We keep hearing the same complaint from people with private pools of up to 100 m³, down to 3 m deep: the cheap suction cleaners miss the walls, and the good robots cost too much. I want a tracked robotic pool cleaner that runs off a household socket through a cable, brushes and vacuums the floor, climbs the walls and scrubs the waterline. A run is two hours and should cover floor and walls at least twice. Plan on 30,000 a year. It has to cost us under €170 to make, power supply and cable included.

It should move about 280 litres of water a minute, catch grit down to 0.2 mm, and hold at least 3.5 litres of leaves and dirt that the owner can empty without tools. Rating is 230 V and 150 W, with 12 m of cable. The wiring rules allow no more than 30 V DC in the water. Anything electrical in the robot must be IP68 at full depth, and whatever stands beside the pool IP54, in full sun. The robot itself has to fit a 450 by 450 mm shelf with 300 mm of height, and weigh no more than 7.5 kg dry without the cable.

Be realistic about owners. They'll pull it out by its handle while it's still full of water, and some will haul it up by the cable whatever the manual says. Count on about 16 kg in both cases. It lives in chlorinated water and sun, and we'll give a three-season warranty, about 100 runs a season.

## Design

**What the pool and the owner ask**

A 12 by 5 m pool has about 115 m² of floor and wall, so two passes in two hours need about 2 m² a minute. At 3 m the water presses with 0.3 bar; I design and test the dry space at 0.5 bar. A robot lifted full weighs about 16 kg, so handle and cable each take 160 N. Three seasons are 600 hours of running.

The 30 V limit points to 24 V. At full load the robot takes 5.4 A. Over 12 m of two 1.5 mm² cores (0.28 Ω) that loses 1.5 V. At 12 V the current doubles and the cable would lose 3 V, a quarter of the supply.

**Basket behind the drive, pumps in the flanks**

The dirt needs a roomy basket, and the motors and board need a dry box. The box ends 136 mm above the floor, so a 181 mm basket on top of it would reach 317 mm, past the shelf's 300. A flatter one would fit, but the dirt would have to be ducted round the box and lifted up to it. So the drive unit sits in the nose and the basket behind it, reaching from belly to lid.

One large pump over the basket would put a motor and its lead in the lid that the owner opens. Two smaller pumps in the flanks, just ahead of the basket, leave the top free. Water enters two belly slots of about 170 by 14 mm, at 1.1 m/s for 160 l/min each. It lifts two flaps, passes 150 µm polyester mesh and leaves through louvres in the flanks, up and back.

**One motor a side for track, brush and roller**

A separate brush motor would add a gearmotor, a shaft seal and a driver, which would press on the €170. Instead each front wheel carries an internal ring gear of 72 teeth, module 1.5. An 18-tooth pinion drives it, and it drives a 23-tooth pinion on that side's half of the brush. Each rear wheel turns half of a rear roller.

The motor gives 0.9 N m at 110 rpm. Times four, less a tenth in the wet gears, that is 3.2 N m at the wheel, or 47 N at the tread. The estimated need is 0.24 N m to lift half of the 7 N sunk weight up a wall, 0.94 for the brush half and 0.2 for the roller: 1.4 N m. The rest is for cable drag, ledges and drains. The pinion's teeth carry 67 N, about 21 MPa at the root and 29 at peak torque, still to be checked against acetal's fatigue strength in chlorine.

At 27.5 rpm the robot travels 11 m a minute. The brush turns at 86 rpm, so its fins slip on the floor at about 0.16 m/s, and that does the scrubbing.

**A belt without a tensioner**

Each track is one endless TPU moulding with 97 teeth. It is moulded at a pitch of 9 mm and stretched by 1.1 % onto wheels cut for 9.1, which should give about 25 N. A tensioner would add pieces on both sides and a setting in assembly. The cost decides against it, but creep stays open: at 47 N of pull a new belt's slack run keeps 1.5 N at best, so cords or a tensioner may be needed.

The front wheel runs in a plain bush on a stainless sleeve screwed to the side frame. Three ribs on the frame's inner face stiffen it there against the belt's pull. At the rear, one 8 mm stainless axle runs through both wheel hubs and both roller halves and keeps them in line. The brush has the same arrangement.

**Two moving seals, no more**

Pump motors inside the dry box would need seals on shafts at 2,200 rpm. I buy flooded brushless motors with potted windings instead. Only the two slow track shafts leave the box, each through an 8 x 22 x 7 lip seal. The mode slider moves a magnet past a Hall switch potted behind the window, so no switch shaft needs sealing.

The polycarbonate box closes on a 3 mm EPDM cord in a groove 2.25 mm deep, with ten screws. The board hangs under the lid, and its sockets face up when the lid is turned over. Pump, lamp and supply leads plug into sealed sockets on the lid's outside.

Each pump has a 52 mm impeller. Lifting 160 l/min by 0.75 m takes 20 W; at an assumed 57 % efficiency that is 0.15 N m, and the motor is rated 0.16; under 53 % it must be a stronger one.

**Pulls on handle and cable**

The handle is a ribbed channel closed by a welded floor. Its pull goes through the front shell into two posts of the chassis, up to 80 N each. A bare post would see about 34 MPa at its foot, too near the yield of ASA, so a web ties each one to the front wall.

The cable must not pull on its plug or on the deck. A ribbed clamp in two like halves bites 0.9 mm into the jacket and stands on two posts of the box lid. Below it the cable hangs in a slack loop to its socket.

**Emptying by hand**

The lid is the robot's rear top, with a folding bail round it. Folded, the bail's hooks catch under pegs on the pump inlets and lock the basket in. Raised, they let go and the basket lifts out. Its lid and floor both open on latches.

**Materials and processes**

At 30,000 a year, moulds pay for nearly every plastic piece. Shells, frames and chassis are ASA, for sun and chlorine. Wheels and gears are acetal, which runs wet without grease. Brush skins are TPE, slid onto ABS cores. Axles are cut from stainless bar, and the motor plates are stamped. Motors, shaft seals, bushes, sockets, screws and the power supply are bought.

The supply is a potted 200 W unit, good for 130 W up to 65 °C. Its loss takes 14 K of that; the sun's share has to be worked out. It sits in a flame-retardant PC-ABS case with a sponge gasket.

**Assembly and service**

The drive unit is built and pressure-tested first, then screwed into the chassis from below. Brush and roller follow, then side frames, wheels, tracks and clipped covers. The side shells arrive with their pumps fitted, then the front shell with window and handle. Leads are plugged in and the cable is clamped before the deck goes on. For service, the cable cover and four deck screws open the way to every outside plug.

**Check against the brief**

- Size: met without the cable, 396 wide, 392 long and 273 high over its boot, on 450 by 450 by 300. With it, not shown: the last 27 mm allow a bend radius of 22 mm, and 9.4 mm of thickness wants about 38. The slotted boot has to give way, or the cable leave sideways.
- Mass: not shown, 6.5 kg of 7.5 by estimate; the pieces have to be added up.
- Power: met at rated load. The supply gives 130 W, the cable's loss included, which is 138 W at the socket at 94 % efficiency. Both tracks at their current limit would raise that to 151 W; the controller must slow the pumps then.
- Voltage in the water and cable length: met, 24 V and 12 m.
- Dirt: met, 4.0 l against 3.5 inside the basket after its throats, with 150 µm mesh, emptied without tools.
- Flow: to be tested; 320 l/min on paper.
- Coverage: to be tested. The 259 mm brush sweeps 2.8 m² a minute, about 40 minutes a pass without overlap.
- Wall and waterline: to be tested. Carrying 7 N at a friction of 0.5 needs 14 N on the tracks. At 1.1 m/s the jets give only about 3 N a side, so suction under the belly must supply most of it. That needs a sum first; more float or steeper louvres would help.
- IP68, IP54 and the supply's heat in full sun: to be tested. The box lid has no screws along its short ends, so the gasket there spans 91 mm between screws. If the lid lifts there, it needs end screws. The PC-ABS needs a UV-stable grade.
- 160 N on handle and cable: to be tested, above all the clamp's grip on a foamed jacket, which may need a strain cord. Before that, the webbed posts must be calculated with the pull 65 mm above them.
- 600 hours: to be tested, for belt tension, wet gears and acetal in chlorine.
- Cost: not costed. The shared motors, the belt without tensioner and the plain bushes serve it.

design.py (build123d, millimetres) builds the pieces and their assembly, and ends with product, the parts list, where each made piece names the folder of its shop programs. Its other words: bodies: what moves as one, the first standing still; joins: how the copies of a body hold; joints: a tree, each at 0 in the pose drawn; after: joints that move first; holds_by: the pair that keeps a setting, or hand, or load; stops: copies that meet at the end of a range; couples: gears, screws, belts and cables; followers: pushed along until they touch; rolls: how it runs on the floor; cables: drawn only; order: each copy with the way it comes from, and how far; show: about six seconds of the product at work; comes_out: pulls right out; along: threaded on before the wire is fixed; beside: lies by the product; limbs: a latch, tab or flap that bends as part of its piece; yearly: how many are made in a year; spec: the ratings, loads, sizes and flows of such a product; drives: what moves each axis; tools: tool points with their payload. Part 1 of 4:

FILE: design.py
"""A corded, tracked pool cleaner, with its supply box standing on the coiled cable.

The nose points to -y, the robot's left side is +x, and the front axle lies over y = 0.
Shells are drawn in the robot's frame, as they are cut from one skin; wheels, gears and shafts stand on their own z axis, outward.
"""

import functools
import math

from build123d import *


WALL = 2.5  # chassis, housings
SKIN = 2.2  # shells and covers
RIB = 1.6
SEAM = 0.3  # between two shells
DRAFT = 1
SIDES = (1, -1)
UP, DOWN, OUT, IN = (0, 0, 1), (0, 0, -1), (1, 0, 0), (-1, 0, 0)

# Tapping screws 3.5 and 2.9: pilot, clearance hole, boss, well for the head
PILOT, CLEAR, BOSS, WELL = 2.8, 3.8, 7.6, 8
SMALL_PILOT, SMALL_CLEAR, SMALL_BOSS, PIN_DRAFT = 2.3, 3.2, 6.2, 0.55

# Tracks: an endless belt, toothed inside and ribbed outside, on two toothed wheels
# It is moulded at a pitch of 9 and stretched by 1.1 % onto wheels of 9.1, which tensions it with about 25 N; it bends about the middle of its band
BELT_PITCH, MOULDED_PITCH, BELT_TEETH, FRONT_TEETH, REAR_TEETH = 9.1, 9, 97, 44, 22
BELT_INSIDE, BELT_BACK, BELT_TREAD, BELT_TOOTH = 1.6, 1.6, 4, 4  # from the pitch line; the tooth from the inside
# The belt is drawn as moulded, with its tread on the floor: so each of its ends lies so far inside its fitted place, in the wheel that stretches it
BELT_STRETCH = BELT_TEETH * (BELT_PITCH - MOULDED_PITCH) / 4
TRACK_X, TRACK_W, TOOTH_W, TREAD_BARS, TREAD_BEVEL = 163, 30, 26, 49, 5
WHEELBASE = 289.4  # 97 pitches round both wheels
FRONT_R, REAR_R = (teeth * BELT_PITCH / math.tau for teeth in (FRONT_TEETH, REAR_TEETH))
FRONT = Vector(0, FRONT_R + BELT_TREAD)  # axes are (y, z)
TRACK_TILT = -math.degrees(math.asin((FRONT_R - REAR_R) / WHEELBASE))
REAR = FRONT + Vector(WHEELBASE, 0).rotate(Axis.Z, TRACK_TILT)
BELT_SPAN = REAR - FRONT - Vector(2 * BELT_STRETCH, 0)  # between the centres of the moulded belt's ends
COVER_X, COVER_EDGE, COVER_RIDGE, COVER_GAP = 190, 3, 8, 3.4

# Wet gears, module 1.5: the motor's pinion and the brush's pinion both run inside the front wheel
MODULE, RING_TEETH, DRIVE_TEETH, BRUSH_TEETH = 1.5, 72, 18, 23
BACKLASH, GEAR_X, GEAR_W = 0.3, 164, 7
DRIVE_ANGLE, BRUSH_ANGLE = 20, 235
DRIVE = FRONT + Vector(MODULE * (RING_TEETH - DRIVE_TEETH) / 2, 0).rotate(Axis.Z, DRIVE_ANGLE)
BRUSH = FRONT + Vector(MODULE * (RING_TEETH - BRUSH_TEETH) / 2, 0).rotate(Axis.Z, BRUSH_ANGLE)
WEB_X, HUB_D, HUB_END = 171.9, 20, 180

# Side frames and what runs in them
FRAME_X, FRAME_T, FRAME_GAP = 158.5, 3, 3
FRAME_FACE = FRAME_X + FRAME_T
# y, z, x of the seat, and depth of the pilot; three stand round the front axle, inside its wheel, with their heads 2 mm clear of its web
HULL_SCREWS, NOSE_SCREW = [(10, 109, 165, 18), (30, 36, 165, 15.7), (130, 72, 167, 11.7), (228, 42, 167, 23.5)], (-41, 85, 165, 16.5)
FRAME_SCREWS, NOSE_BOSS_X, AXLE_RIB = [*HULL_SCREWS, NOSE_SCREW], 146, (2, 7)
RAIL_X, SKID = TRACK_X + TOOTH_W - 2, -BELT_INSIDE - BELT_TOOTH - 0.4  # the rails' outer edges, and their faces from the pitch line
COVER_FEET, COVER_FOOT, COVER_RING, COVER_PLAY = (70, 160, 250), (7.5, 1.3), 15, 0.1  # along the track; length and thickness; the ring's diameter
CLIPS, CLIP_SEAT, CLIP_W, CLIP_T, BARB = [(88, 30), (88, -30), (196, 18), (196, -18)], 174, 10, 2, 0.7  # along and across the track
PLAY = 0.2  # off every shaft that runs in a bush, as the bushes sit in moulded bores
AXLE_D, AXLE_X, AXLE_END, AXLE_HEAD, AXLE_BORE = 12, 158.5, HUB_END + 2.4, 18, 4.5
SHAFT_D, SHAFT_FLAT = 8, 7
HEX, HEX_L, HEX_DRAFT = 11.5, 14, 0.55  # the hexagons that drive pinions and cores, across their flats
DRIVE_HUB_D, DRIVE_HUB_X, ROLLER_HUB_D, ROLLER_BUSH_L = 18, 136, 14, 10

# Brush and rear roller, each in two halves
FIN_ROWS, FIN_PITCH, FIN_SLIT, BRUSH_FINS, ROLLER_FINS = 18, 21.5, 1.4, 6, 5
FIN_PRESS, FOAM_PRESS = 0.9, 0.5  # they stand so far proud of the tracks, and are drawn free; more would lift the tracks under water
BRUSH_R, ROLLER_R, CORE_R, SLEEVE_T, CORE_KEYS = BRUSH.Y + FIN_PRESS, REAR.Y + FIN_PRESS, 23, 2, 6
HALF_X, BRUSH_END, ROLLER_END, FOAM_X = 0.3, 129.3, 151.5, 110
# One axle runs through both halves and both hubs of each, and keeps them in line; a screw and a washer at each end keep the hubs on
BRUSH_AXLE, ROLLER_AXLE, HUB_BORE, END_PLAY, CORE_SEAT = 331, 360, SHAFT_D + PLAY, 0.2, (40, 46)
END_THREAD, END_TAP, END_DRILL, END_WASHER = 4, 9, (3.3, 13), (12, 1)

# Plans of the body, each from the middle of the nose round the left side to the middle of the tail
KEEL = [(0, -21), (56, -19), (102, -10), (135, 8), (150, 38), (153.5, 88), (153, 150), (147.5, 206), (128, 246), (92, 268), (48, 277), (0, 279)]
BILGE = [(0, -42), (58, -40), (107, -29), (140, -5), (154, 32), (157, 86), (157, 150), (153, 210), (135, 254), (99, 281), (52, 292), (0, 295)]
WAIST = [(0, -43), (60, -41), (112, -31), (148, -6), (166, 32), (171, 86), (170, 150), (164, 214), (145, 262), (106, 290), (55, 302), (0, 305)]
SHOULDER = [(0, -54), (62, -51), (113, -38), (146, -11), (160, 30), (163, 86), (161, 150), (154, 213), (137, 255), (102, 281), (54, 292), (0, 295)]
BROW = [(0, -24), (58, -22), (110, -15), (144, 4), (161, 37), (165, 86), *SHOULDER[6:]]  # top of the front shell
PROW = [(0, -66), (62, -63), (116, -49), (152, -15), (166.5, 31), *WAIST[5:]]  # the handle's face, carried down to the waist
GRIP = [(0, -44), (56, -42), (98, -31), (119, -7), (124, 30), (124, 70), (124, 110), (120, 150), (100, 180), (70, 190), (35, 192), (0, 192)]  # the handle's opening
SCOOP = [0, 0, 0, 0, 0, 0, 7, 17, 23, 23, 22, 22]  # depth of the V round the flanks and the tail
# Levels are (height over the front axle, rise for each mm toward the tail)
BELLY_Z = 12
BILGE_LEVEL, WAIST_LEVEL, CHIN_LEVEL = (129, -0.17), (137, -0.08), (174.5, -0.4)
SCOOP_LEVELS = (147, -0.08), (183, 0), (205, 0.035)
SHOULDER_Z, BROW_Z, LIP_H, LIP_T = 220, 200, 3, 1.65
JOINT_Y, RIM_X, SILL_Z, SHOULDER_R = 50, 125, 222.5, 3
ROOF_X = (0, 60, 100, 125, 145, 175)
ROOF = {-80: (227, 226, 224, 221, 217, 210), -20: (233, 232, 229, 225, 220, 211), 40: (241, 239, 234, 228, 222, 211), 100: (248, 246, 241, 235, 226, 211),
        160: (252, 250, 245, 239, 229, 214), 220: (249, 247, 242, 237, 229, 215), 280: (235, 234, 231, 228, 223, 213), 340: (214, 213, 212, 210, 207, 201)}
AIR_SLOTS, AIR_SLOT = [(142, 28), (143, 77), (139, 193)], (8, 3)  # the first is in the handle
BLEED, BLEED_D = (141, 148), 2  # a small hole in each rim, over the pump

# Chassis
NOSE_R, NOSE_FLARE, NOSE_X, NOSE_END, CHEEK_Z = 53, 6.5, 158, 45, 57
MOUTH_X, MOUTH_Z, MOUTH_R, NOSE_VENT = 137, 70, 10, (147, -4)
BRUSH_ROOM, ROLLER_ROOM = 41, 39.5
CAP_SCREWS = [(-43, 50), (6, 24)]
FRONT_POST, FRONT_POST_Z, POST_D = (86, -13), 150, 9
# The front posts take the handle's pull: webs brace them, and the front shell's wells over them, against the front wall
POST_WEB, POST_WEB_Z, WELL_WEB = 2.6, 140, 1.8
SIDE_POSTS, SIDE_POST_Z = [(117, 150), (30, 265)], 134
BOX_FEET, BOX_FOOT_Z = [(80, 38), (80, 70)], 37
BASKET_Y, SLOT_OFFSET, SLOT = 171, 22, (170, 14)  # the intake slots
STRIP_Y, STRIP_L, STRIP_T, STRIP_Z, STRIP_FINS = 229, 252, 3, 17, 12
STRIP_TABS, STRIP_TAB, STRIP_TAB_PITCH = 5, (12, 2), 56
DRAIN, DRAIN_SLOT, DRAIN_PITCH, KNOB_Y, KNOB_PITCH = (128, 186), (7, 28), 10, 207, 20

# Front shell, window and mode slider
LEDGE_Y, HANDLE_SCREW, HANDLE_SCREW_Z, HANDLE_FLOOR = 19, (134, 10), 206, 3
ARCH, ARCH_R, ARCH_Y, ARCH_RISE = [(48, 196.6), (92, 180)], 40, -58, 0.3  # the handle's underside rises inward over the fingers
HANDLE_T, HANDLE_RIBS = 2.8, (16, 46, 74, 96)  # it lifts the robot full of water
RECESS, RECESS_DEEP = [(-101, 200), (-76, 151), (76, 151), (101, 200)], 1.2
WINDOW = [(-77.5, 177.5), (-67, 161.5), (67, 161.5), (77.5, 177.5)]
WINDOW_PLANE = Plane((0, -31, 169.5), (1, 0, 0), (0, -0.953, 0.303))  # its z is the way the window looks
KNOB, KNOB_Z, STEM, SLIDER_TRAVEL, LAMPS = (15, 11), 1.8, (13, 6), 7, (-50, -41, -32)
SLIDER_L, SLIDER_POCKETS, PAD_L = 30, 22, 2.8

# Deck, lid and bail
DECK_X = (0, 45, 90, 135)
DECK = [[(-28, 172), (-17, 198), (-2, 220), (21, 236), (60, 243), (105, 248.5)], [(-27, 172), (-16, 197), (-1, 219), (22, 235), (60, 242), (105, 247.5)],
        [(-25, 172), (-14, 195), (1, 215), (23, 229.5), (60, 237), (105, 243)], [(-14, 168), (-5, 188), (8, 206), (29, 219), (62, 227), (105, 231.5)]]
DECK_EDGE = (80, 96)  # y of its rear edge, in the middle and at the rims
DECK_NOSE = -22.4  # a land for the gate, at the foot of its nose
DECK_SCREWS = [(103, -6.5, 190), (108, 67, 215)]  # and the height of each seat
PAD, PAD_Y, PAD_Z, CABLE_Y, CABLE_D = (56, 56), 56, 242.5, 48, 9.4
BOOT_D, BOOT_H, BOOT_FLANGE, BOOT_FOOT = 25, 30, 30, 9
HATCH_X, HATCH_R = 26, 5  # the cover behind the boot
HATCH_LEDGE, HATCH_ROOT, HATCH_HOOK, HATCH_FEET = (227, 230), 240, (61, 70), (56, 75)  # z of its ledges and its hooks' roots, y of hooks and feet
CLAMP_X, CLAMP_Z, CLAMP_T, CLAMP_TOP = 21, 207, 3, PAD_Z - WALL - BOOT_FOOT
CLAMP_BITE, CLAMP_RIBS, CLAMP_SCREW = 0.9, (6, 12, 18), (11, 15)  # ribs and cross screws, from the clamp's foot
LID_STEP, LID_NECK, LID_X, LID_END, LID_R = 146, 180, (100, 94), (247, 254), 22
PIVOT, PIVOT_D, BAIL_Z = Vector(159, 232.5), 4, 223
LOCK_Z, LOCK_D, LOCK_X, HOOK_X, HOOK_T, TOE_H = 204, 4, 122.7, 123.4, 2.1, 4.5
TOE_Z, DETENT, DETENT_X = LOCK_Z - LOCK_D / 2 - 0.5, (PIVOT.X + 9, 207), 123.4
LID_VENTS, LID_VENT = 40, 6
FINGER_AT, FINGER_R, FINGER_W = (259, 249), 33, 92
POCKET, POCKET_Z, SCOOP_VENTS, BAIL_VENT_Y = (78, 18), FINGER_AT[1] - FINGER_R, 15, 152  # width, depth and floor of the bail's finger pocket
FLOAT, FLOAT_AT, FLOAT_Z, FLOAT_PEGS = (42, 56, 26), (78, 46), 212, (66, 90)

# Louvred panels
PANEL = [(61, 211.5), (80, 136.1), (330, 116.1), (330, 221)]
VENT, LOUVRES, LOUVRE_T, LOUVRE_X = [(80, 208), (99, 135), (171, 210)], 6, 1.8, 153

PANEL_SCREWS = [(79, 175, 156.5), (200, 148, 149)]  # y, z, and x of the seat

# Pumps: a volute behind each louvre
# Each gives 160 l/min against about 0.75 m of water at 2200 rpm and 0.15 N m; the vanes leave at 23 degrees, and the volute carries the flow at 3.6 m/s
PUMP, IMPELLER_D, VANES, EYE_D = Vector(66, 162), 52, 5, 40
VANE = [(13, 0), (19, -35), (IMPELLER_D / 2 - 1.3, -64)]  # radius and angle along its middle
VOLUTE, VOLUTE_TURN, DIFFUSER = (29, 54), (25, 300), [(174, 210), (84, 210)]
PUMP_X, PUMP_FLOOR, PUMP_MOTOR_X = 128, 151, 110
PUMP_LUGS, PUMP_SCREWS = [(126, 144), (56, 205.5)], [(28, 185), (23.4, 135.4), (103.7, 121.6), (154.5, 181), (80, 205)]
PUMP_MOTOR, PUMP_SHAFT, PUMP_SHAFT_L, PUMP_PCD = (36, 46), 6, 30, 22

# Sealed drive unit
BOX_X, BOX_Y, BOX_Z, BOX_CHAMFER = 117, (5, 84), (49, 118), (25.5, 77)
FLANGE_W, FLANGE_T, DOME_Z = (6, 10.3), 4, 136
GASKET, GROOVE, GROOVE_AT, GROOVE_R = 3, (4, 2.25), 0.9, 5.4  # a round cord; the standard face groove for it; its middle line outside the wall, and its corners
BOX_SCREWS = [(x, y) for x in (-108, -54, 0, 54, 108) for y in (BOX_Y[0] - 6, BOX_Y[1] + 6)]
NECK_BORE, NECK_D, NECK_L, CARRIER_PCD, CARRIER_SCREWS, CARRIER_TURN = 46, 53, 9, 58, 5, 40
MOTOR_D, GEARBOX_L, MOTOR_L, ENCODER_L, MOTOR_BOSS, MOTOR_PCD, MOTOR_SHAFT_L = 36, 39.5, 57, 14, 22, 28, 30
PLATE_T, PLATE_KEY, SEAL_D, SEAL_W, SEAL_Z, CORD = 1.2, 4, 22, 7, 8, 2
CARRIER_GAP, FINGER_GAP = 0.1, 9  # the carrier's flange stands off the neck, so that its screws clamp the motor plate
# The main board hangs under the lid with its parts facing down, so that its sockets lie open when the lid is turned over; BOARD_AT is on its back
BOARD, BOARD_AT, BOARD_T, BOARD_HOLES = (170, 56), (0, 43, 115.6), 1.6, [(x, y) for x in (-80, 80) for y in (-23, 23)] + [(0, -23), (0, 23)]
CRADLE_X, RING_T = 45, 0.8  # the latter is a 1 mm sealing ring as squeezed
SUPPLY_PLUG, MOTOR_PLUG, PUMP_PLUG, LAMP_PLUG = (0, 48), (16, 59), (34, 60), (34, 28)  # the board's sockets
# Sealed sockets in the lid: the leads of the pumps, the lamps and the supply plug in from outside once the shells are on
PUMP_SOCKET, LAMP_SOCKET, SUPPLY_SOCKET = (38, 68), (18, 21), (-40, 23)
SMALL_SOCKETS = [PUMP_SOCKET, (-PUMP_SOCKET[0], PUMP_SOCKET[1]), LAMP_SOCKET]
LAMP_BOARD, LAMP_BOARD_AT, LAMP_LEAD, CASE_Z, CASE_SCREWS = (76, 14), (-17, 0, -11.2), -18, (-5.8, -15), (-63, 29)
CASE_BACK = -27  # the resin covers the lead's fanned cores and 10 mm of its jacket

BASKET_TOP, BASKET_BOTTOM, BASKET_Z, BASKET_T, BASKET_RIM = (198, 136), (186, 122), (24, 205), 2, 7
BAR, MESH_T, THROAT_Z, SCREEN_Z, GUIDE_W = 7, 0.3, 62, 71, 9
HINGE_X, HINGE_D, PIN_D, KNUCKLE_W, EAR_W = 48, 7, 3, 16, 3.5
LID_HINGE, FLOOR_HINGE = Vector(BASKET_Y + 80, 201.5), Vector(BASKET_Y + 66.5, 27.5)
FLAP_HINGE, LATCH_W, LATCH_L, LATCH_T, LID_BARB, FLOOR_BARB = (6, THROAT_Z + 3.7), 20, 20, 1.6, 2.1, 1.5
LID_OPEN, STOP_Y, STOP_Z, STOP_T = 167, 258.1, 167, 3  # ribs on the rear wall take the open lid
WINDOW_Z, GUIDE_SCREW, GUIDE_Z, LINER = (44, 182), 102.5, 200.3, (214, 254)
LINER_RIBS, LINER_RIB_END, LINER_RIB_H = 13, 150, 7
LINER_Z = BASKET_Z[1] + SKIN

# Supply box, and the coil of cable that it stands on
COIL_AT, COIL_R, COIL_TURNS, COIL_PITCH = (-363, 90), 108, 9, 9.05
COIL_H = CABLE_D + (COIL_TURNS - 1) * COIL_PITCH
SUPPLY_AT, SUPPLY_LEAN = (-353, 48.5, 167), 16
SUPPLY, SUPPLY_R, SUPPLY_RIM, SUPPLY_TRAY = (288, 167), 20, 4, 12
# The cover's tongue presses a sponge gasket by a third into a groove of the base: each from and to so far inside the edge
SUPPLY_GROOVE, SUPPLY_STRIP, SUPPLY_TONGUE, SUPPLY_GASKET, SUPPLY_SQUEEZE = (1.5, 5.3), (1.8, 5), (2.2, 4), 3, 1
FACET, FACET_LEVEL = [(-103, -22), (103, -22), (137, 79), (-137, 79)], (15, -0.08)
TUB, TUB_DEEP, FEET = (236, 118), 82, (89, 109)
SUPPLY_SCREWS, SOCKET_AT = [(x, y) for x in (-122, -41, 41, 122) for y in (-70, 70)] + [(-130, 0), (130, 0)], (-16, -60)
PSU, PSU_H, PSU_HOLES, PSU_Y, PSU_Z = (194, 55), 26, (185, 44), 22, -69
MAINS_D, SCREW_RING, SCREW_RING_SEAT = 7.2, (4, 1), (6.4, 0.75)


# ---- Features that many pieces share ----


def peg(at, d, length, way=UP, draft=DRAFT):
    """A boss, pin or hole of diameter d at its root; it narrows by the draft (or widens, if that is negative)."""
    plane = Plane(at, z_dir=way)
    if not draft:
        return Solid.make_cylinder(d / 2, length, plane)
    return Solid.make_cone(d / 2, d / 2 - length * math.tan(math.radians(draft)), length, plane)


def block(xs, ys, zs):
    low, high = zip(*map(sorted, (xs, ys, zs)))
    return Solid.make_box(*(b - a for a, b in zip(low, high)), Plane(low))


def outline(points, radius=0.0):
    with BuildSketch() as sketch:
        Polygon(*points, align=None)
        if radius:
            fillet(sketch.vertices(), radius)
    return sketch.sketch


def panel(width, height, radius=0.0, at=(0, 0)):
    return outline([(at[0] + i * width / 2, at[1] + j * height / 2) for i, j in ((-1, -1), (1, -1), (1, 1), (-1, 1))], radius)


def prism(sketch, length, plane=Plane.XY, draft=0.0):
    """The sketch drawn along the plane's z (against it, if length is negative), narrowing by the draft."""
    with BuildPart() as part:
        extrude(plane * sketch, amount=length, taper=draft)
    return part.part


def taper(low, high):
    """A straight loft between two polygons in space: ribs, lugs and drafted walls."""
    return Solid.make_loft([Wire.make_polygon(low), Wire.make_polygon(high)], ruled=True)


def rib(a, b, z0, z1, thick=RIB, draft=0.6):
    """An upright rib from a to b, rooted at z0 and thinner at z1."""
    a, b = Vector(a), Vector(b)
    along = (b - a).normalized()
    across = along.cross(Vector(UP))
    lean = abs(z1 - z0) * math.tan(math.radians(draft))
    return taper(*([(a + along * i if end else b - along * i) + across * (side * (thick / 2 - i)) + Vector(0, 0, z) for end, side in ((1, 1), (1, -1), (0, -1), (0, 1))]
                   for z, i in ((z0, 0), (z1, lean))))


def mirrored(spots):
    return [(side * x, *rest) for x, *rest in spots for side in SIDES]


def grown(points, by):
    """A convex polygon, counter-clockwise, with every side moved outward."""
    corners = [Vector(p) for p in points]
    normals = [(b - a).normalized().cross(Vector(UP)) for a, b in zip(corners, corners[1:] + corners[:1])]
    moved = [p + (m + n) * (by / (1 + m.dot(n))) for p, m, n in zip(corners, normals[-1:] + normals, normals)]
    return [(p.X, p.Y) for p in moved]


def polar(radius, angle):
    return radius * math.cos(math.radians(angle)), radius * math.sin(math.radians(angle))


def other_hand(piece, about=Plane.YZ):
    with BuildPart() as part:
        add(mirror(piece, about, mode=Mode.PRIVATE))
    return part.part


# ---- The skin ----


def height(level, y):
    return level[0] + level[1] * y


def level_plane(level, lift=0.0):
    return Plane((0, 0, level[0] + lift), (1, 0, 0), (0, -level[1], 1))


def inset(plan, by):
    """The plan moved inward, by one size or by one for each point."""
    around = [Vector(-plan[1][0], plan[1][1]), *map(Vector, plan), Vector(-plan[-2][0], plan[-2][1])]
    depths = by if isinstance(by, list) else [by] * len(plan)
    moved = [p - (b - a).normalized().cross(Vector(UP)) * d for a, p, b, d in zip(around, around[1:], around[2:], depths)]
    return [(p.X, p.Y) for p in moved]


def between(low, high, share):
    return [(a + (c - a) * share, b + (d - b) * share) for (a, b), (c, d) in zip(low, high)]


CREST = between(WAIST, SHOULDER, 1.42), (SHOULDER_Z + 40, 0)


def ring(plan, level, by=0.0, lift=0.0):
    half = [(x, y, height(level, y) + lift) for x, y in inset(plan, by)]
    left = Edge.make_spline(half, [(half[1][0], 0, 0), (-half[-2][0], 0, 0)], parameters=list(range(len(half))), scale=False)
    return Wire([left, left.mirror(Plane.YZ)])


@functools.cache
def roof(drop=0.0):
    """All that lies under the crowned top."""
    sections = []
    for y, heights in ROOF.items():
        half = [(x, y, z - drop) for x, z in zip(ROOF_X, heights)]
        points = [(-x, y, z) for x, y, z in half[:0:-1]] + half
        crown = Edge.make_spline(points, parameters=[p[0] for p in points])
        sections.append(Wire([crown, *Wire.make_polygon([points[-1], (ROOF_X[-1], y, 0), (-ROOF_X[-1], y, 0), points[0]], close=False).edges()]))
    return Solid.make_loft(sections)


@functools.cache
def flank(by=0.0):
    """The left rear quarter of the body above the waist, with the V round flank and tail; rooms reach below the waist."""
    low, middle, top = SCOOP_LEVELS
    rows = [(WAIST, (WAIST_LEVEL[0] + SEAM - by, WAIST_LEVEL[1])), (between(WAIST, SHOULDER, 0.11), low), (inset(between(WAIST, SHOULDER, 0.6), SCOOP), middle),
            (between(WAIST, SHOULDER, 0.92), top), CREST]
    sections = []
    for plan, level in rows:
        points = [(x, y, height(level, y)) for x, y in inset(plan, by)[4:]]
        points[-1] = (points[-1][0] - by - 1, *points[-1][1:])
        corners = [points[-1], (points[-1][0], 20 - by, height(level, 20 - by)), (points[0][0], 20 - by, height(level, 20 - by)), points[0]]
        curve = Edge.make_spline(points, [(12, 52, 52 * level[1]), (-54, 0.8, 0.8 * level[1])], parameters=list(range(len(points))), scale=False)
        sections.append(Wire([curve, *Wire.make_polygon(corners, close=False).edges()]))
    return Solid.make_loft(sections, ruled=True)


@functools.cache
def crest(by=0.0):
    """The top of the wall all round, from which the bail takes its rear edge."""
    return Solid.make_loft([ring(between(WAIST, SHOULDER, 0.92), SCOOP_LEVELS[2], by), ring(*CREST, by)], ruled=True)


@functools.cache
def prow(by=0.0):
    return Solid.make_loft([ring(PROW, WAIST_LEVEL, by), ring(between(PROW, SHOULDER, 1.45), (SHOULDER_Z + 40, 0), by)], ruled=True)


@functools.cache
def grip(by=0.0):
    """The handle's opening, which narrows downward; by makes it wider."""
    closer = [(0.98 * x, 0.955 * y + 2.7) for x, y in GRIP]
    return Solid.make_loft([ring(closer, (150, 0), -by), ring(GRIP, (250, 0), -by - 0.4)], ruled=True)


@functools.cache
def brow(by=0.0):
    return Solid.make_loft([ring(WAIST, WAIST_LEVEL, by, SEAM - bool(by)), ring(BROW, (BROW_Z, 0), by, -bool(by))], ruled=True)


@functools.cache
def crowned(wall, by=0.0):
    """A wall's body under the roof, with its shoulder rounded."""
    with BuildPart() as body:
        add(wall(by))
        add(roof(by), mode=Mode.INTERSECT)
        if not by:
            fillet([edge for edge in body.faces().sort_by(Axis.Z)[-1].edges() if edge.length > 300], SHOULDER_R)
    return body.part


@functools.cache
def tub(by=0.0):
    """The chassis below the waist, with the lip that locates the shells; by is the depth into its wall, 0 to 1."""
    lip = SKIN + SEAM + by * LIP_T
    rings = [ring(KEEL, (BELLY_Z, 0), by * 2.6, by * WALL), ring(BILGE, BILGE_LEVEL, by * 3.3)]
    if by:
        rings += [ring(WAIST, WAIST_LEVEL, lip + 0.2, -0.5), ring(WAIST, WAIST_LEVEL, lip - 0.1, LIP_H + 1)]
    else:
        rings += [ring(WAIST, WAIST_LEVEL), ring(WAIST, WAIST_LEVEL, lip + 0.1, 0.05), ring(WAIST, WAIST_LEVEL, lip + 0.45, LIP_H)]
    return Solid.make_loft(rings, ruled=True)


def nose_radius(x):
    return NOSE_R + NOSE_FLARE * (x / NOSE_X) ** 6


@functools.cache
def nose(by=0.0):
    """The barrel round the front axle, which flares toward the tracks; rooms are open below, behind and at both ends."""
    sections, past = [], bool(by)
    for k in range(-6, 7):
        x = k * (NOSE_X + past) / 6
        r, low, end = nose_radius(x) - by, CHEEK_Z - past, NOSE_END + past
        start = 181 if by > SKIN / 2 + 0.1 else 180 + math.degrees(math.asin((FRONT.Y - low - 1) / r))
        arc = [(x, y, FRONT.Y + z) for y, z in (polar(r, a) for a in (start - 3 * (start == 181), 135, 91))]
        corners = [arc[-1], (x, end, arc[-1][2] + 1), (x, end, low), (x, arc[0][1] + (-0.3 if start == 181 else 0.2), low), arc[0]]
        sections.append(Wire([Edge.make_three_point_arc(*arc), *Wire.make_polygon(corners, close=False).edges()]))
    return Solid.make_loft(sections)


@functools.cache
def tunnel(axis, radius, way):
    """The room for a roller: open below, and toward the front (way -1) or the rear (1)."""
    y, z = axis
    arc = [(y + way * dy, z + dz) for dy, dz in (polar(radius, a) for a in (177, 135, 90))]
    with BuildSketch() as room:
        with BuildLine():
            ThreePointArc(*arc)
            Polyline(arc[-1], (y + way * 70, z + radius), (y + way * 70, 0), (arc[0][0] - way * 2, 0), arc[0])
        make_face()
    return prism(room.sketch, 400, Plane.YZ.offset(-200))


def tunnels(by=0.0):
    return [tunnel((BRUSH.X, BRUSH.Y), BRUSH_ROOM + by, -1), tunnel((REAR.X, REAR.Y), ROLLER_ROOM + by, 1)]


@functools.cache
def dome(by=0.0):
    """All that lies under the deck."""
    sections = []
    for x, row in [(-x, row) for x, row in zip(DECK_X[:0:-1], DECK[:0:-1])] + list(zip(DECK_X, DECK)):
        spots = [Vector(p) for p in row]
        ways = [(b - a).normalized() for a, b in zip(spots[:1] + spots, spots[1:] + spots[-1:])]
        points = [(x, q.X, q.Y) for q in (p + w.cross(Vector(UP)) * by for p, w in zip(spots, ways))]
        corners = [points[-1], (x, points[-1][1], 140), (x, points[0][1], 140), points[0]]
        sections.append(Wire([Edge.make_spline(points, parameters=[0, 3, 6, 9, 13, 18]), *Wire.make_polygon(corners, close=False).edges()]))
    return Solid.make_loft(sections)


def slope(span):
    """Of the track's runs against the line between its centres."""
    return -math.degrees(math.asin((FRONT_R - REAR_R) / span))


def teardrop(by, span=WHEELBASE):
    """The track's pitch line moved outward, with the front axle at the origin and the rear axle on +x."""
    front, rear, angle = FRONT_R + by, REAR_R + by, 90 + slope(span)
    (a, b), (c, d) = polar(front, angle), polar(rear, angle)
    with BuildSketch() as shape:
        with BuildLine():
            ThreePointArc((a, b), (-front, 0), (a, -b))
            Line((a, -b), (span + c, -d))
            ThreePointArc((span + c, -d), (span + rear, 0), (span + c, d))
            Line((span + c, d), (a, b))
        make_face()
    return shape.sketch


def on_side(side, x, axis, angle=0.0):
    """The place of a piece that stands on an axis (y, z) at x on that side, z outward, its own x turned up from +y by the angle."""
    y, z = tuple(axis)[:2]
    return Plane((side * x, y, z), (0, *polar(1, angle)), (side, 0, 0)).location


def x_plane(x):
    """A plane across the robot, on which (y, z) are drawn."""
    return Plane.YZ.offset(x)


def post(x, y, z0, z1, d=POST_D):
    """A tapered post with its top of diameter d at z1."""
    return peg((x, y, z1), d, z1 - z0, DOWN, -1.6)


# ---- Chassis ----


def chassis_posts():
    """x, y, foot and top of the hollow posts that carry the shells."""
    return mirrored([(*FRONT_POST, BRUSH.Y + BRUSH_ROOM - 2, FRONT_POST_Z), (*SIDE_POSTS[0], BELLY_Z + 1, SIDE_POST_Z), (*SIDE_POSTS[1], REAR.Y + 28, SIDE_POST_Z)])


def slot_places():
    return [(0, BASKET_Y + side * SLOT_OFFSET) for side in SIDES]


def nose_boss():
    """Takes the left frame's screw ahead of the front axle; a web joins it to the barrel, and its inner end leans by the draft."""
    y, z, x, _ = NOSE_SCREW
    wall = FRONT + (Vector(y, z) - FRONT).normalized() * (NOSE_R + NOSE_FLARE)
    with BuildPart() as boss:
        add(x_plane(0) * rib((y, z), wall, NOSE_BOSS_X - 1, NOSE_X - SEAM, RIB + 0.2))
        add(nose(WALL / 2), mode=Mode.INTERSECT)
        add(peg((x, y, z), BOSS, x + 1 - NOSE_BOSS_X, IN, -0.6))
        split(bisect_by=Plane((NOSE_BOSS_X, y, z), z_dir=Vector(OUT).rotate(Axis.Y, -DRAFT)), keep=Keep.TOP)
    return boss.part


def make_chassis():
    floor = BELLY_Z + WALL
    with BuildPart() as room:
        add(tub(1))
        add(tunnels(WALL), mode=Mode.SUBTRACT)
    with BuildPart() as barrel:
        add(nose())
        add([nose(WALL), tub(0.5)], mode=Mode.SUBTRACT)
        add(prism(panel(2 * MOUTH_X, 60, MOUTH_R, (0, MOUTH_Z - 30)), 40, Plane.XZ.offset(30), -DRAFT), mode=Mode.SUBTRACT)
        with Locations(*mirrored([(*NOSE_VENT, 120)])):
            Cylinder(2, 16, mode=Mode.SUBTRACT)  # air vents
    with BuildPart() as chassis:
        add(tub())
        add([post(*spot) for spot in chassis_posts()])
        add(tunnels(), mode=Mode.SUBTRACT)
        fittings = [post(*spot) for spot in chassis_posts()] + [post(x, y, floor - 1, BOX_FOOT_Z, WELL + 4.5) for x, y in mirrored(BOX_FEET)]
        fittings += [rib((x, y), (x, WAIST[0][1]), foot, POST_WEB_Z, POST_WEB) for x, y, foot, _ in chassis_posts()[:2]]
        fittings += [prism(panel(SLOT[0] + 5.5, SLOT[1] + 5.5, 4, at), BASKET_Z[0] - 2 - BELLY_Z, Plane.XY.offset(BELLY_Z), DRAFT) for at in slot_places()]
        fittings += [prism(panel(STRIP_L + 5, STRIP_T + 5, 0, (0, STRIP_Y)), STRIP_Z + 2 - BELLY_Z, Plane.XY.offset(BELLY_Z), DRAFT)]
        for side in SIDES:  # ribs that guide the basket down onto the slots
            fittings += [rib((side * (BASKET_BOTTOM[0] / 2 + 1.2), y), (side * 108, y), BELLY_Z, 36, 2) for y in (BASKET_Y - 42, BASKET_Y + 42)]
            fittings += [rib((side * 72, BASKET_Y + way * (BASKET_BOTTOM[1] / 2 + 1.2)), (side * 72, BASKET_Y + way * 76), BELLY_Z, 36, 2) for way in SIDES]
        add(room.part.cut(*fittings), mode=Mode.SUBTRACT)
        add(barrel.part)
        add([peg((side * x, y, z), BOSS, x - 139, (-side, 0, 0), -0.6) - tub(0.5) for y, z, x, _ in HULL_SCREWS for side in SIDES])
        add([nose_boss(), other_hand(nose_boss())])
        add([peg((side * x, y, z), PILOT + 0.1, depth, (-side, 0, 0), PIN_DRAFT) for y, z, x, depth in FRAME_SCREWS for side in SIDES], mode=Mode.SUBTRACT)
        add([peg((side * 140, DRIVE.X, DRIVE.Y), DRIVE_HUB_D + 7.4, 20, (side, 0, 0), -DRAFT) for side in SIDES], mode=Mode.SUBTRACT)
        for x, y, foot, top in chassis_posts():
            add([post(x, y, foot - 4, top - 14, POST_D - 3.4), peg((x, y, top), PILOT, 11.7, DOWN, 0)], mode=Mode.SUBTRACT)
        for x, y in mirrored(BOX_FEET):
            add([post(x, y, BELLY_Z - 1, BOX_FOOT_Z - WALL, WELL), peg((x, y, BOX_FOOT_Z), CLEAR, WALL, DOWN, 0)], mode=Mode.SUBTRACT)
        add([prism(panel(SLOT[0] + 1, SLOT[1] + 1, 2, at), 12, Plane.XY.offset(BELLY_Z - 1), 2) for at in slot_places()], mode=Mode.SUBTRACT)
        add(prism(panel(STRIP_L + 0.2, STRIP_T, 0, (0, STRIP_Y)), STRIP_Z - BELLY_Z, Plane.XY.offset(BELLY_Z), DRAFT), mode=Mode.SUBTRACT)
        with Locations((0, STRIP_Y, STRIP_Z + 1)):
            with GridLocations(STRIP_TAB_PITCH, 0, STRIP_TABS, 1):
                Box(STRIP_TAB[0] + 0.6, STRIP_TAB[1] + 0.1, 3, mode=Mode.SUBTRACT)
        with BuildSketch(Plane.XY.offset(BELLY_Z)):  # drain grilles, and the holes for their flaps' knobs
            with Locations(*mirrored([DRAIN])):
                with GridLocations(DRAIN_PITCH, 0, 3, 1):
                    RectangleRounded(*DRAIN_SLOT, 2)
            with Locations(*mirrored([(DRAIN[0], KNOB_Y)])):
                with GridLocations(KNOB_PITCH, 0, 2, 1):
                    Circle(2)
        extrude(amount=WALL, mode=Mode.SUBTRACT)
        add(prism(panel(9, 12, 1, (0, WAIST[0][1] + 2)), 10, Plane.XY.offset(WAIST_LEVEL[0] + 0.5), -DRAFT), mode=Mode.SUBTRACT)  # the breather under the window
    return chassis.part


def make_belly_strip():
    """A slit blade behind the intake slots, which keeps the suction ahead of it; barbed tabs hold it in its groove."""
    stem, roof_z = STRIP_TAB[1] / 2, STRIP_Z + 2.05
    barb = [(stem, STRIP_Z - 1), (stem, roof_z), (stem + 0.8, roof_z), (stem + 0.8, roof_z + 0.5), (0.7, roof_z + 2.2)]
    with BuildPart() as strip:
        with BuildSketch(Plane.YZ):
            Polygon((-STRIP_T / 2 + 0.05, STRIP_Z), (-STRIP_T / 2 - 0.05, BELLY_Z), (-0.5, 1), (0.5, 1), (STRIP_T / 2 + 0.05, BELLY_Z),
                    (STRIP_T / 2 - 0.05, STRIP_Z), align=None)
        extrude(amount=STRIP_L / 2, both=True)
        with GridLocations(STRIP_L / STRIP_FINS, 0, STRIP_FINS - 1, 1):
            Box(FIN_SLIT, 10, 2 * (BELLY_Z - 2), mode=Mode.SUBTRACT)
        with GridLocations(STRIP_TAB_PITCH, 0, STRIP_TABS, 1):
            add(prism(outline(barb + [(-y, z) for y, z in barb[::-1]]), STRIP_TAB[0], x_plane(-STRIP_TAB[0] / 2)))
    return strip.part


def make_drain_flap():
    """Suction holds it shut under its grille; out of the water it lets the hull drain."""
    with BuildPart() as flap:
        with BuildSketch():
            with Locations((0, 4)):
                RectangleRounded(36, 46, 4)
        extrude(amount=-1.5)
        with Locations(*mirrored([(KNOB_PITCH / 2, KNOB_Y - DRAIN[1], 0)])):
            Cylinder(2, WALL, align=(Align.CENTER, Align.CENTER, Align.MIN))
            with Locations((0, 0, WALL)):
                Cone(2.6, 1.2, 3, align=(Align.CENTER, Align.CENTER, Align.MIN))
    return flap.part


# ---- Front shell, window and handle ----


def window_prism(by=0.0):
    shape = [(x, z - WINDOW_PLANE.origin.Z) for x, z in WINDOW]
    return prism(outline(grown(shape, by), 2.5 + by), 30, Plane.XY.offset(-12), DRAFT)


def window_opening():
    """Its ends flare outward, so that a slide can leave it straight ahead."""
    shapes = [Pos(0, 0, z) * outline([(x + math.copysign(0.23, x) * (z + 6.2), h - WINDOW_PLANE.origin.Z) for x, h in grown(WINDOW, 0.1 + z / 100)], 2.5) for z in (-9, 9)]
    return Solid.make_loft([shape.face().outer_wire() for shape in shapes], ruled=True)


def recess_prism(by=0.0):
    return prism(outline(grown(RECESS, by), 10), 50, Plane.XZ.offset(5))


def rear_cut():
    """All that lies behind the joint between the front and the side shells."""
    return prism(panel(400, 400, 0, (0, JOINT_Y + 200)), 160, Plane.XY.offset(105), -0.6)


def cup(x, y, floor, mouth, by=0.0):
    """The well that leads a screw to its seat at the floor, or (by) the wall round it."""
    way = 1 if mouth > floor else -1
    return peg((x, y, floor - way * by), WELL + 2 * min(by, 2), abs(mouth - floor) + by, (0, 0, way), -DRAFT)


def lip_room(by=0.0):
    """What the chassis's lip needs inside the front shell."""
    return Solid.make_loft([ring(WAIST, WAIST_LEVEL, SKIN - 0.25 - by, -1), ring(WAIST, WAIST_LEVEL, SKIN + 0.1 - by, LIP_H + 0.4 + by)], ruled=True)


def make_front_shell():
    with BuildPart() as room:
        add([brow(SKIN), lip_room()])
        add(recess_prism(2) - brow(SKIN + RECESS_DEEP), mode=Mode.SUBTRACT)
        add(prism(panel(400, 100, 0, (0, LEDGE_Y / 0.93 - 50)), 50, level_plane(CHIN_LEVEL, -WALL), 22), mode=Mode.SUBTRACT)  # the ledge under the deck
        add(prism(panel(136, 60, 8, (0, 22)), 50, Plane.XY.offset(150), -DRAFT))
        add([cup(x, y, FRONT_POST_Z + WALL, BROW_Z - 15, WALL) for x, y in mirrored([FRONT_POST])], mode=Mode.SUBTRACT)
        add([rib((x, y), (x, WAIST[0][1]), BROW_Z - 15, FRONT_POST_Z, WELL_WEB) for x, y in mirrored([FRONT_POST])], mode=Mode.SUBTRACT)
    with BuildPart() as shell:
        add(brow())
        add(recess_prism() - brow(RECESS_DEEP), mode=Mode.SUBTRACT)
        add(room.part, mode=Mode.SUBTRACT)
        split(bisect_by=level_plane(CHIN_LEVEL), keep=Keep.BOTTOM)
        add(rear_cut(), mode=Mode.SUBTRACT)
        for x, y, seat in mirrored([(*HANDLE_SCREW, HANDLE_SCREW_Z)]):
            add(cup(x, y, seat - WALL, 160, WALL).split(level_plane(CHIN_LEVEL, -1), Keep.TOP))
            add([cup(x, y, seat - WALL, 160), peg((x, y, seat), CLEAR, WALL, DOWN, 0)], mode=Mode.SUBTRACT)
        for x, y, seat in mirrored(DECK_SCREWS[:1]):
            add(post(x, y, 170, seat, BOSS).split(level_plane(CHIN_LEVEL, -1), Keep.TOP))
            add(peg((x, y, seat), PILOT + 0.1, 20, DOWN, PIN_DRAFT), mode=Mode.SUBTRACT)
        for x, y in mirrored([FRONT_POST]):
            add([cup(x, y, FRONT_POST_Z + WALL, BROW_Z), peg((x, y, FRONT_POST_Z), CLEAR, WALL, UP, 0)], mode=Mode.SUBTRACT)
        add(WINDOW_PLANE.location * window_opening(), mode=Mode.SUBTRACT)
    return shell.part


def make_window():
    """The tinted lens; it goes in from behind and is bonded by its flange. Its z is the way it looks."""
    local = WINDOW_PLANE.location.inverse()
    face, flange, back = (local * brow(by) for by in (RECESS_DEEP, SKIN + RECESS_DEEP + 0.1, SKIN + RECESS_DEEP + 1.5))
    with BuildPart() as window:
        add(window_prism(2.7) & flange)
        add(window_prism(-0.1) & face)
        add(back, mode=Mode.SUBTRACT)
        add([peg((x, 0, CASE_Z[1] + 2), SMALL_BOSS, 14, UP, -DRAFT) & flange for x in CASE_SCREWS])
        add([peg((x, 0, CASE_Z[1] + 2), SMALL_PILOT + 0.1, 8.2, UP, PIN_DRAFT) for x in CASE_SCREWS], mode=Mode.SUBTRACT)
        add(prism(panel(STEM[0] + SLIDER_TRAVEL, STEM[1]), 8, Plane.XY.offset(-2.5), -0.6), mode=Mode.SUBTRACT)
    return window.part


def make_slider():
    """Carries the magnet and a friction pad behind the window."""
    back = CASE_Z[0] + 0.3
    with BuildPart() as slider:
        with BuildSketch(Plane.XY.offset(back)):
            RectangleRounded(SLIDER_L, KNOB[1], 1)
        extrude(amount=3)
        add(prism(panel(STEM[0], STEM[1] - 0.4), KNOB_Z - back - 3, Plane.XY.offset(back + 3), 0.6))
        with Locations((0, 0, back)):
            with GridLocations(SLIDER_POCKETS, 0, 2, 1):
                Cylinder(1.95, 2, align=(Align.CENTER, Align.CENTER, Align.MIN), mode=Mode.SUBTRACT)
        Cylinder(1.5, 20, mode=Mode.SUBTRACT)
    return slider.part


def make_knob():
    """Its peg is welded into the slider by ultrasound, through the window."""
    with BuildPart() as knob:
        with BuildSketch(Plane.XY.offset(KNOB_Z)):
            RectangleRounded(*KNOB, 2)
        extrude(amount=2.6, taper=5)
        with Locations((0, 0, KNOB_Z + 2.6)):
            with GridLocations(2.6, 0, 5, 1):
                Box(1, KNOB[1], 1.2, mode=Mode.SUBTRACT)
        add(peg((0, 0, KNOB_Z), 3, 5, DOWN, 0))
    return knob.part


def pump_room():
    """What the pumps take out of the handle's inner wall."""
    return prism(panel(260, 100, 0, (0, LEDGE_Y + 52)), DECK_SCREWS[1][2] - 3 - 140, Plane.XY.offset(140), 0.6)


def under_handle(lift=0.0):
    """What lies under the handle: all below the slanted plane on which it stands, and the arch that leaves 22 mm for the fingertips."""
    half = [*ARCH, (ARCH[1][0], 150)]
    with BuildSketch() as arch:
        Polygon(*half[::-1], *[(-x, z) for x, z in half], align=None)
        fillet(arch.vertices().group_by(Axis.Y)[-1], ARCH_R)
    section = Plane.XZ.offset(-ARCH_Y) * Pos(0, lift - 10 * ARCH_RISE, 10) * arch.face()
    with BuildPart() as room:
        add(prism(panel(500, 500), -90, level_plane(CHIN_LEVEL, lift)))
        add(Solid.extrude(section, Vector(0, 1, ARCH_RISE) * 60))
    return room.part


def make_handle():
    tongue_x, tongue_y, seat = DECK_SCREWS[1]
    with BuildPart() as room:
        add(crowned(prow, HANDLE_T))
        add(grip(HANDLE_T), mode=Mode.SUBTRACT)
        add([peg((x, y, HANDLE_SCREW_Z), BOSS, 25, UP, -DRAFT) for x, y in mirrored([HANDLE_SCREW])], mode=Mode.SUBTRACT)
        add([rib((side * x, -70), (side * x, -20), 235, 180, 2.6) - under_handle(HANDLE_FLOOR + 2) for x in HANDLE_RIBS for side in SIDES], mode=Mode.SUBTRACT)
    with BuildPart() as handle:
        add(crowned(prow))
        add([grip(), room.part], mode=Mode.SUBTRACT)
        add(under_handle(HANDLE_FLOOR), mode=Mode.SUBTRACT)
        add(rear_cut(), mode=Mode.SUBTRACT)
        add(pump_room(), mode=Mode.SUBTRACT)
        for side in SIDES:  # tongues, whose bosses stand in the lugs of the side shells
            shape = [(124.8, 26), (124.8, 47), (tongue_x + 6, 54), (tongue_x + 6, tongue_y + 6), (tongue_x - 6, tongue_y + 6), (tongue_x - 6, 44)]
            add(prism(outline([(side * x, y) for x, y in shape], 2), 3, Plane.XY.offset(seat - 3)))
            add(peg((side * tongue_x, tongue_y, seat - 3), BOSS, 9, DOWN))
            add([peg((side * tongue_x, tongue_y, seat), PILOT, 12, DOWN, 0),
                 peg((side * HANDLE_SCREW[0], HANDLE_SCREW[1], HANDLE_SCREW_Z), PILOT + 0.1, 14, UP, PIN_DRAFT)], mode=Mode.SUBTRACT)
        with BuildSketch(Plane.XY.offset(212)):
            with Locations(*mirrored(AIR_SLOTS[:1])):
                SlotOverall(*AIR_SLOT, rotation=90)
            with Locations((0, -49)):
                SlotOverall(*AIR_SLOT)
        extrude(amount=25, mode=Mode.SUBTRACT)
    return handle.part


def make_handle_floor():
    """Closes the handle from below, where the fingers bear; a step between the walls locates it for welding."""
    with BuildPart() as step:
        add(under_handle(HANDLE_FLOOR + 1) & block((-200, 200), (-100, 0), (150, 220)))
        add(prow(HANDLE_T + 0.5), mode=Mode.INTERSECT)
        add([grip(HANDLE_T + 0.5), under_handle(HANDLE_FLOOR / 2)], mode=Mode.SUBTRACT)
    with BuildPart() as floor:
        add(prow())
        add(under_handle(HANDLE_FLOOR), mode=Mode.INTERSECT)
        add(under_handle(), mode=Mode.SUBTRACT)
        add(rear_cut(), mode=Mode.SUBTRACT)
        add(grip(), mode=Mode.SUBTRACT)
        add(prow(4) & block((-200, 200), (LEDGE_Y + 2, 100), (140, 200)), mode=Mode.SUBTRACT)
        add(step.part)
        add([peg((x, y, 160), WELL + 5.8, 25, UP, 0) for x, y in mirrored([HANDLE_SCREW])], mode=Mode.SUBTRACT)
    return floor.part


# ---- Deck ----


def lid_plan(by=0.0):
    """The lid seen from above: its wings meet the deck, and the bail lies round the rest."""
    wing, (neck, tail), (corner, end) = RIM_X - 0.5 + by, (x + by for x in LID_X), (y + by for y in LID_END)
    middle, edge = (y + 0.5 - by for y in DECK_EDGE)
    with BuildSketch() as plan:
        with BuildLine():
            ThreePointArc((-wing, edge), (0, middle), (wing, edge))
            Polyline((wing, edge), (wing, LID_STEP + by), (neck, LID_STEP + by), (neck, LID_NECK), (tail, corner))
            ThreePointArc((tail, corner), (0, end), (-tail, corner))
            Polyline((-tail, corner), (-neck, LID_NECK), (-neck, LID_STEP + by), (-wing, LID_STEP + by), (-wing, edge))
        make_face()
        fillet(plan.vertices().group_by(Axis.Y)[-1], LID_R + by)
    return plan.sketch


def deck_plan():
    middle, edge = DECK_EDGE
    with BuildSketch() as plan:
        with BuildLine():
            ThreePointArc((-RIM_X, edge), (0, middle), (RIM_X, edge))
            Polyline((RIM_X, edge), (RIM_X, DECK_NOSE), (-RIM_X, DECK_NOSE), (-RIM_X, edge))
        make_face()
    return prism(plan.sketch, 120, Plane.XY.offset(150))


def pad(by=0.0):
    """The flat on the deck round the boot."""
    with BuildPart() as flat:
        add(prism(panel(PAD[0] - 2 * by, PAD[1] - 2 * by, 12 - by, (0, PAD_Y)), -16, Plane.XY.offset(PAD_Z - by), -30))
        if not by:
            fillet(flat.faces().sort_by(Axis.Z)[-1].edges(), 3)
    return flat.part


def hatch(by=0.0, draft=DRAFT, foot=HATCH_LEDGE[1]):
    """The notch that runs from the boot's middle to the deck's rear edge, through which the finished lead is laid in."""
    return prism(panel(2 * (HATCH_X + by), 60 + 2 * by, HATCH_R + by, (0, CABLE_Y + 30)), PAD_Z + 8 - foot, Plane.XY.offset(foot), draft)


def boot_hole():
    return peg((0, CABLE_Y, PAD_Z - WALL - 1), BOOT_D + 0.2, 6, UP, 0)


def make_deck():
    (low, top), (first, last) = HATCH_LEDGE, HATCH_FEET
    with BuildPart() as room:
        add([dome(SKIN), pad(WALL)])
        add([cup(x, y, z + SKIN, 250, SKIN) for x, y, z in mirrored(DECK_SCREWS)], mode=Mode.SUBTRACT)
        add([rib((x, first - 2), (x, last + 2), 246, low, 2.6) for x in (-HATCH_X - 0.9, HATCH_X + 0.9)], mode=Mode.SUBTRACT)
        for x, y in mirrored([(x, FLOAT_AT[1]) for x in FLOAT_PEGS]):  # pegs for the floats
            add([peg((x, y, FLOAT_Z - 20), 3, 52, UP, -0.6), rib((x, y - 8), (x, y + 8), 246, FLOAT_Z, 2)], mode=Mode.SUBTRACT)
    with BuildPart() as deck:
        add([dome(), pad()])
        add(room.part, mode=Mode.SUBTRACT)
        add(deck_plan(), mode=Mode.INTERSECT)
        add(grip(-0.4), mode=Mode.INTERSECT)
        split(bisect_by=level_plane(CHIN_LEVEL, 0.1), keep=Keep.TOP)
        for x, y, z in mirrored(DECK_SCREWS):
            add([cup(x, y, z + SKIN, 250), peg((x, y, z), CLEAR, SKIN, UP, 0)], mode=Mode.SUBTRACT)
        add([hatch(0, -DRAFT), boot_hole()], mode=Mode.SUBTRACT)
        add([block((side * (HATCH_X - 2), side * (HATCH_X + 1.4)), (first - 1.7, last + 1.7), (low, top)) for side in SIDES])  # ledges for the cover
        add([prism(panel(14, 5, 1, (x, 90)), 20, Plane.XY.offset(230)) for x in (-97, 97)], mode=Mode.SUBTRACT)  # pry notches
    return deck.part

def make_cable_cover():
    """Closes the deck behind the boot; it stands on the deck's ledges, and two hooks snap under them."""
    (low, top), face = HATCH_LEDGE, HATCH_X - 2.1
    hook = [(face - 1.6, 246), (face - 1.3, low - 3), (face - 0.3, low - 3), (face + 0.7, low - 0.6), (face + 0.7, low - 0.1), (face, low - 0.1),
            (face + 0.15, HATCH_ROOT), (HATCH_X, HATCH_ROOT), (HATCH_X, 246)]
    with BuildPart() as room:
        add([dome(SKIN), pad(WALL)])
        for side in SIDES:
            add(taper(*([(side * x, y + end * (z - low) * 0.012, z) for x, z in hook] for y, end in zip(HATCH_HOOK, (-1, 1)))), mode=Mode.SUBTRACT)
            add([rib((side * (HATCH_X - 7), y), (side * (HATCH_X - 0.4), y), 246, top, 1.8) for y in HATCH_FEET], mode=Mode.SUBTRACT)
    with BuildPart() as cover:
        add([dome(), pad()])
        add(room.part, mode=Mode.SUBTRACT)
        add(hatch(-0.1, 0, low - 5), mode=Mode.INTERSECT)
        add(deck_plan(), mode=Mode.INTERSECT)
        add(boot_hole(), mode=Mode.SUBTRACT)
    return cover.part


def make_strain_relief():
    """The slotted boot, which is threaded on the cable and keeps it from kinking; z = 0 is the pad of the deck, and its flange stands on the clamp."""
    with BuildPart() as boot:
        with BuildSketch(Plane.XZ):
            Polygon((CABLE_D / 2, -WALL - BOOT_FOOT), (BOOT_FLANGE / 2, -WALL - BOOT_FOOT), (BOOT_FLANGE / 2, -WALL), (BOOT_D / 2, -WALL), (BOOT_D / 2, 4), (BOOT_D / 2 - 1.5, BOOT_H),
                    (CABLE_D / 2, BOOT_H), align=None)
        revolve(axis=Axis.Z)
        fillet(boot.faces().sort_by(Axis.Z)[-1].outer_wire().edges(), 2)
        with Locations(*[(0, 0, z) for z in (9, 16, 23)]):
            with GridLocations(20, 18, 2, 2):
                Box(11.6, 13, 3, mode=Mode.SUBTRACT)
    return boot.part


def make_cable_clamp():
    """One of two like halves: screwed together, their ribs bite into the cable's jacket, and each has an ear for a post of the box's lid.
    A pull on the cable so goes into the drive unit, and not into the deck or the plug. z = 0 is its foot, x = 0 the joint."""
    high, bore, (across, up) = CLAMP_TOP - CLAMP_Z, CABLE_D / 2, CLAMP_SCREW
    ribs = [spot for z in CLAMP_RIBS for spot in ((bore, z - 1.5), (bore - CLAMP_BITE, z - 0.4), (bore - CLAMP_BITE, z + 0.4), (bore, z + 1.5))]
    with BuildPart() as clamp:
        Cylinder(bore + WALL, high, align=(Align.CENTER, Align.CENTER, Align.MIN))
        split(bisect_by=Plane.YZ, keep=Keep.TOP)
        add(prism(panel(2 * across + 10, high, 2, (0, high / 2)), CLAMP_T, Plane.YZ))
        add(taper(*([(x, -half, 0), (x, half, 0), (x, half, thick), (x, -half, thick)] for x, half, thick in ((1, 13, CLAMP_T + 0.25), (CLAMP_X + 6, 6, CLAMP_T - 0.25)))))
        add([x_plane(0) * rib((y, 1), (y, 8), 1, CLAMP_X - 5, 2) for y in (-6, 6)])
        add(peg((0, across, up), BOSS + 0.4, 11.5, OUT))
        add([peg((0, across, up), PILOT + 0.2, 11.5, OUT, PIN_DRAFT), peg((0, -across, up), CLEAR, CLAMP_T, OUT, 0)], mode=Mode.SUBTRACT)
        add([peg((CLAMP_X, 0, 0), CLEAR, CLAMP_T + 1, UP, 0), turned((0, 0), (bore + 0.8, 0), (bore, 1.5), *ribs, (bore, high), (0, high))], mode=Mode.SUBTRACT)
    return clamp.part


def make_float():
    """Closed-cell foam under the deck, which trims the flooded robot to sink with about 7 N, a third of it on the tail."""
    with BuildPart() as foam:
        with BuildSketch():
            RectangleRounded(*FLOAT[:2], 6)
        extrude(amount=-FLOAT[2], taper=DRAFT)
        with GridLocations(FLOAT_PEGS[1] - FLOAT_PEGS[0], 0, 2, 1):
            Cylinder(1.4, 2 * FLOAT[2], mode=Mode.SUBTRACT)
    return foam.part


# ---- Side shells and louvred panels ----


def panel_prism(by=0.0):
    """The panel's outline, drawn across the robot; it opens outward by the draft."""
    return prism(outline(grown(PANEL, by), 12 + by), -180, x_plane(178), 0.55)


def vent_prism(by=0.0, x=140.0, draft=-DRAFT):
    return prism(outline(grown(VENT, by), 3 + by), 180 - x, x_plane(x), draft)


def shelf(xs, ys, z, seat=0.0, flare=0.0):
    """A lug that reaches inward from a side shell, with draft along x; it has its sizes at its seat, and its rear edge flares toward the root."""
    sections = []
    for x in xs:
        more = (x - xs[0] - seat) * 0.0095
        front, rear = ys[0] - more, ys[1] + more + (x - xs[0]) * flare
        sections.append([(x, front, z - more), (x, rear, z - more), (x, rear, z + SKIN + more), (x, front, z + SKIN + more)])
    return taper(*sections)


@functools.cache
def make_left_shell():
    (lug_x, lug_y), (tail_x, tail_y), (deck_x, deck_y, deck_z) = *SIDE_POSTS, DECK_SCREWS[1]
    with BuildPart() as room:
        add(crowned(flank, SKIN))
        add(panel_prism(2.2) - flank(2 * SKIN), mode=Mode.SUBTRACT)
        add([shelf((lug_x - 6, 175), (lug_y - 7, lug_y + 7), SIDE_POST_Z, seat=9), shelf((tail_x - 6, 150), (tail_y - 7, 310), SIDE_POST_Z, seat=9)], mode=Mode.SUBTRACT)
        add(shelf((deck_x - 7, 170), (deck_y - 6.4, deck_y + 6.4), deck_z - 5.8, flare=0.1), mode=Mode.SUBTRACT)
        add(vent_prism(2.4, PUMP_FLOOR), mode=Mode.SUBTRACT)
        add([peg((PUMP_FLOOR, y, z), BOSS, 20, OUT, -DRAFT) for y, z in PUMP_LUGS], mode=Mode.SUBTRACT)
        add([peg((x - WALL, y, z), SMALL_BOSS + 4.4, 16, OUT, -DRAFT) for y, z, x in PANEL_SCREWS], mode=Mode.SUBTRACT)
    with BuildPart() as shell:
        add(crowned(flank))
        add(taper(*([(x, JOINT_Y + 0.2 + d, 100), (x, 320, 100), (x, 320, 260), (x, JOINT_Y - 0.2 + d, 260)] for x, d in ((SEAM / 2, 0), (180, 0)))), mode=Mode.INTERSECT)
        add(panel_prism() - flank(SKIN - 0.15), mode=Mode.SUBTRACT)
        add(block((-10, RIM_X), (0, 330), (SILL_Z, 270)), mode=Mode.SUBTRACT)
        add(room.part, mode=Mode.SUBTRACT)
        add(vent_prism(0.2, PUMP_FLOOR), mode=Mode.SUBTRACT)
        add([peg((PUMP_FLOOR, y, z), PILOT + 0.1, depth, OUT, PIN_DRAFT) for (y, z), depth in zip(PUMP_LUGS, (13.5, 9.8))], mode=Mode.SUBTRACT)
        for y, z, x in PANEL_SCREWS:
            add([peg((x, y, z), SMALL_BOSS + 0.4, 16, OUT, -DRAFT), peg((x, y, z), SMALL_CLEAR, WALL, IN, 0)], mode=Mode.SUBTRACT)
        add([peg((x, y, SIDE_POST_Z - 2), CLEAR, 7, UP, 0) for x, y in SIDE_POSTS] + [peg((deck_x, deck_y, deck_z), BOSS + 0.3, 7, DOWN, 0)], mode=Mode.SUBTRACT)
        with BuildSketch(Plane.XY.offset(218)):
            with Locations(*AIR_SLOTS[1:]):
                SlotOverall(*AIR_SLOT, rotation=90)
            with Locations(BLEED):
                Circle(BLEED_D / 2)
        extrude(amount=20, mode=Mode.SUBTRACT)
    return shell.part


def make_right_shell():
    return other_hand(make_left_shell())


def louvres():
    """The blades, parallel to the vent's long side and evenly spaced; the jet leaves along them, outward, up and back."""
    corner, foot, tip = map(Vector, VENT)
    along = (tip - foot).normalized()
    across = Vector(UP).cross(along)
    pitch = (corner - foot).dot(across) / LOUVRES
    blades = [Location(foot + along * 60 + across * (k * pitch), math.degrees(math.atan2(along.Y, along.X))) * panel(140, LOUVRE_T + 0.5) for k in range(1, LOUVRES)]
    return [prism(blade, 20, x_plane(LOUVRE_X), DRAFT) for blade in blades]


@functools.cache
def make_left_panel():
    with BuildPart() as opening:
        add(vent_prism(-1.5))
        add(louvres(), mode=Mode.SUBTRACT)
    with BuildPart() as room:
        add(flank(SKIN - 0.3))
        add(vent_prism(0, LOUVRE_X), mode=Mode.SUBTRACT)
        add([peg((x, y, z), SMALL_BOSS, 16, OUT, -DRAFT) for y, z, x in PANEL_SCREWS], mode=Mode.SUBTRACT)
    with BuildPart() as cover:
        add(flank())
        add(panel_prism(-SEAM), mode=Mode.INTERSECT)
        split(bisect_by=x_plane(SEAM / 2), keep=Keep.TOP)
        add([room.part, opening.part], mode=Mode.SUBTRACT)
        add([peg((x, y, z), SMALL_PILOT, 7.7, OUT, 0) for y, z, x in PANEL_SCREWS], mode=Mode.SUBTRACT)
    return cover.part


def make_right_panel():
    return other_hand(make_left_panel())


# ---- Lid and bail ----


def finger_scoop(by=0.0):
    with BuildPart() as scoop:
        with Locations((0, *FINGER_AT)):
            Cylinder(FINGER_R + by, FINGER_W + 2 * by, rotation=(0, 90, 0))
        fillet(scoop.edges().filter_by(GeomType.CIRCLE), 20 + by)
    return scoop.part


def lid_vents():
    """Slots in the lid's front wall, behind the deck's edge, and at the top of the finger scoop: they let out the air that would lift the tail."""
    front = [prism(panel(LID_VENT, 9, 0, (side * LID_VENTS, DECK_EDGE[0] + 3.5)), 40, Plane.XY.offset(LINER_Z - 1), DRAFT) for side in SIDES]
    rear = [prism(panel(LID_VENT + 1, 7, 0, (side * SCOOP_VENTS, FINGER_AT[0] - FINGER_R - 0.5)), 22, Plane.XY.offset(228), DRAFT) for side in SIDES]
    return [slot & roof(SKIN + 0.2) for slot in front + rear]
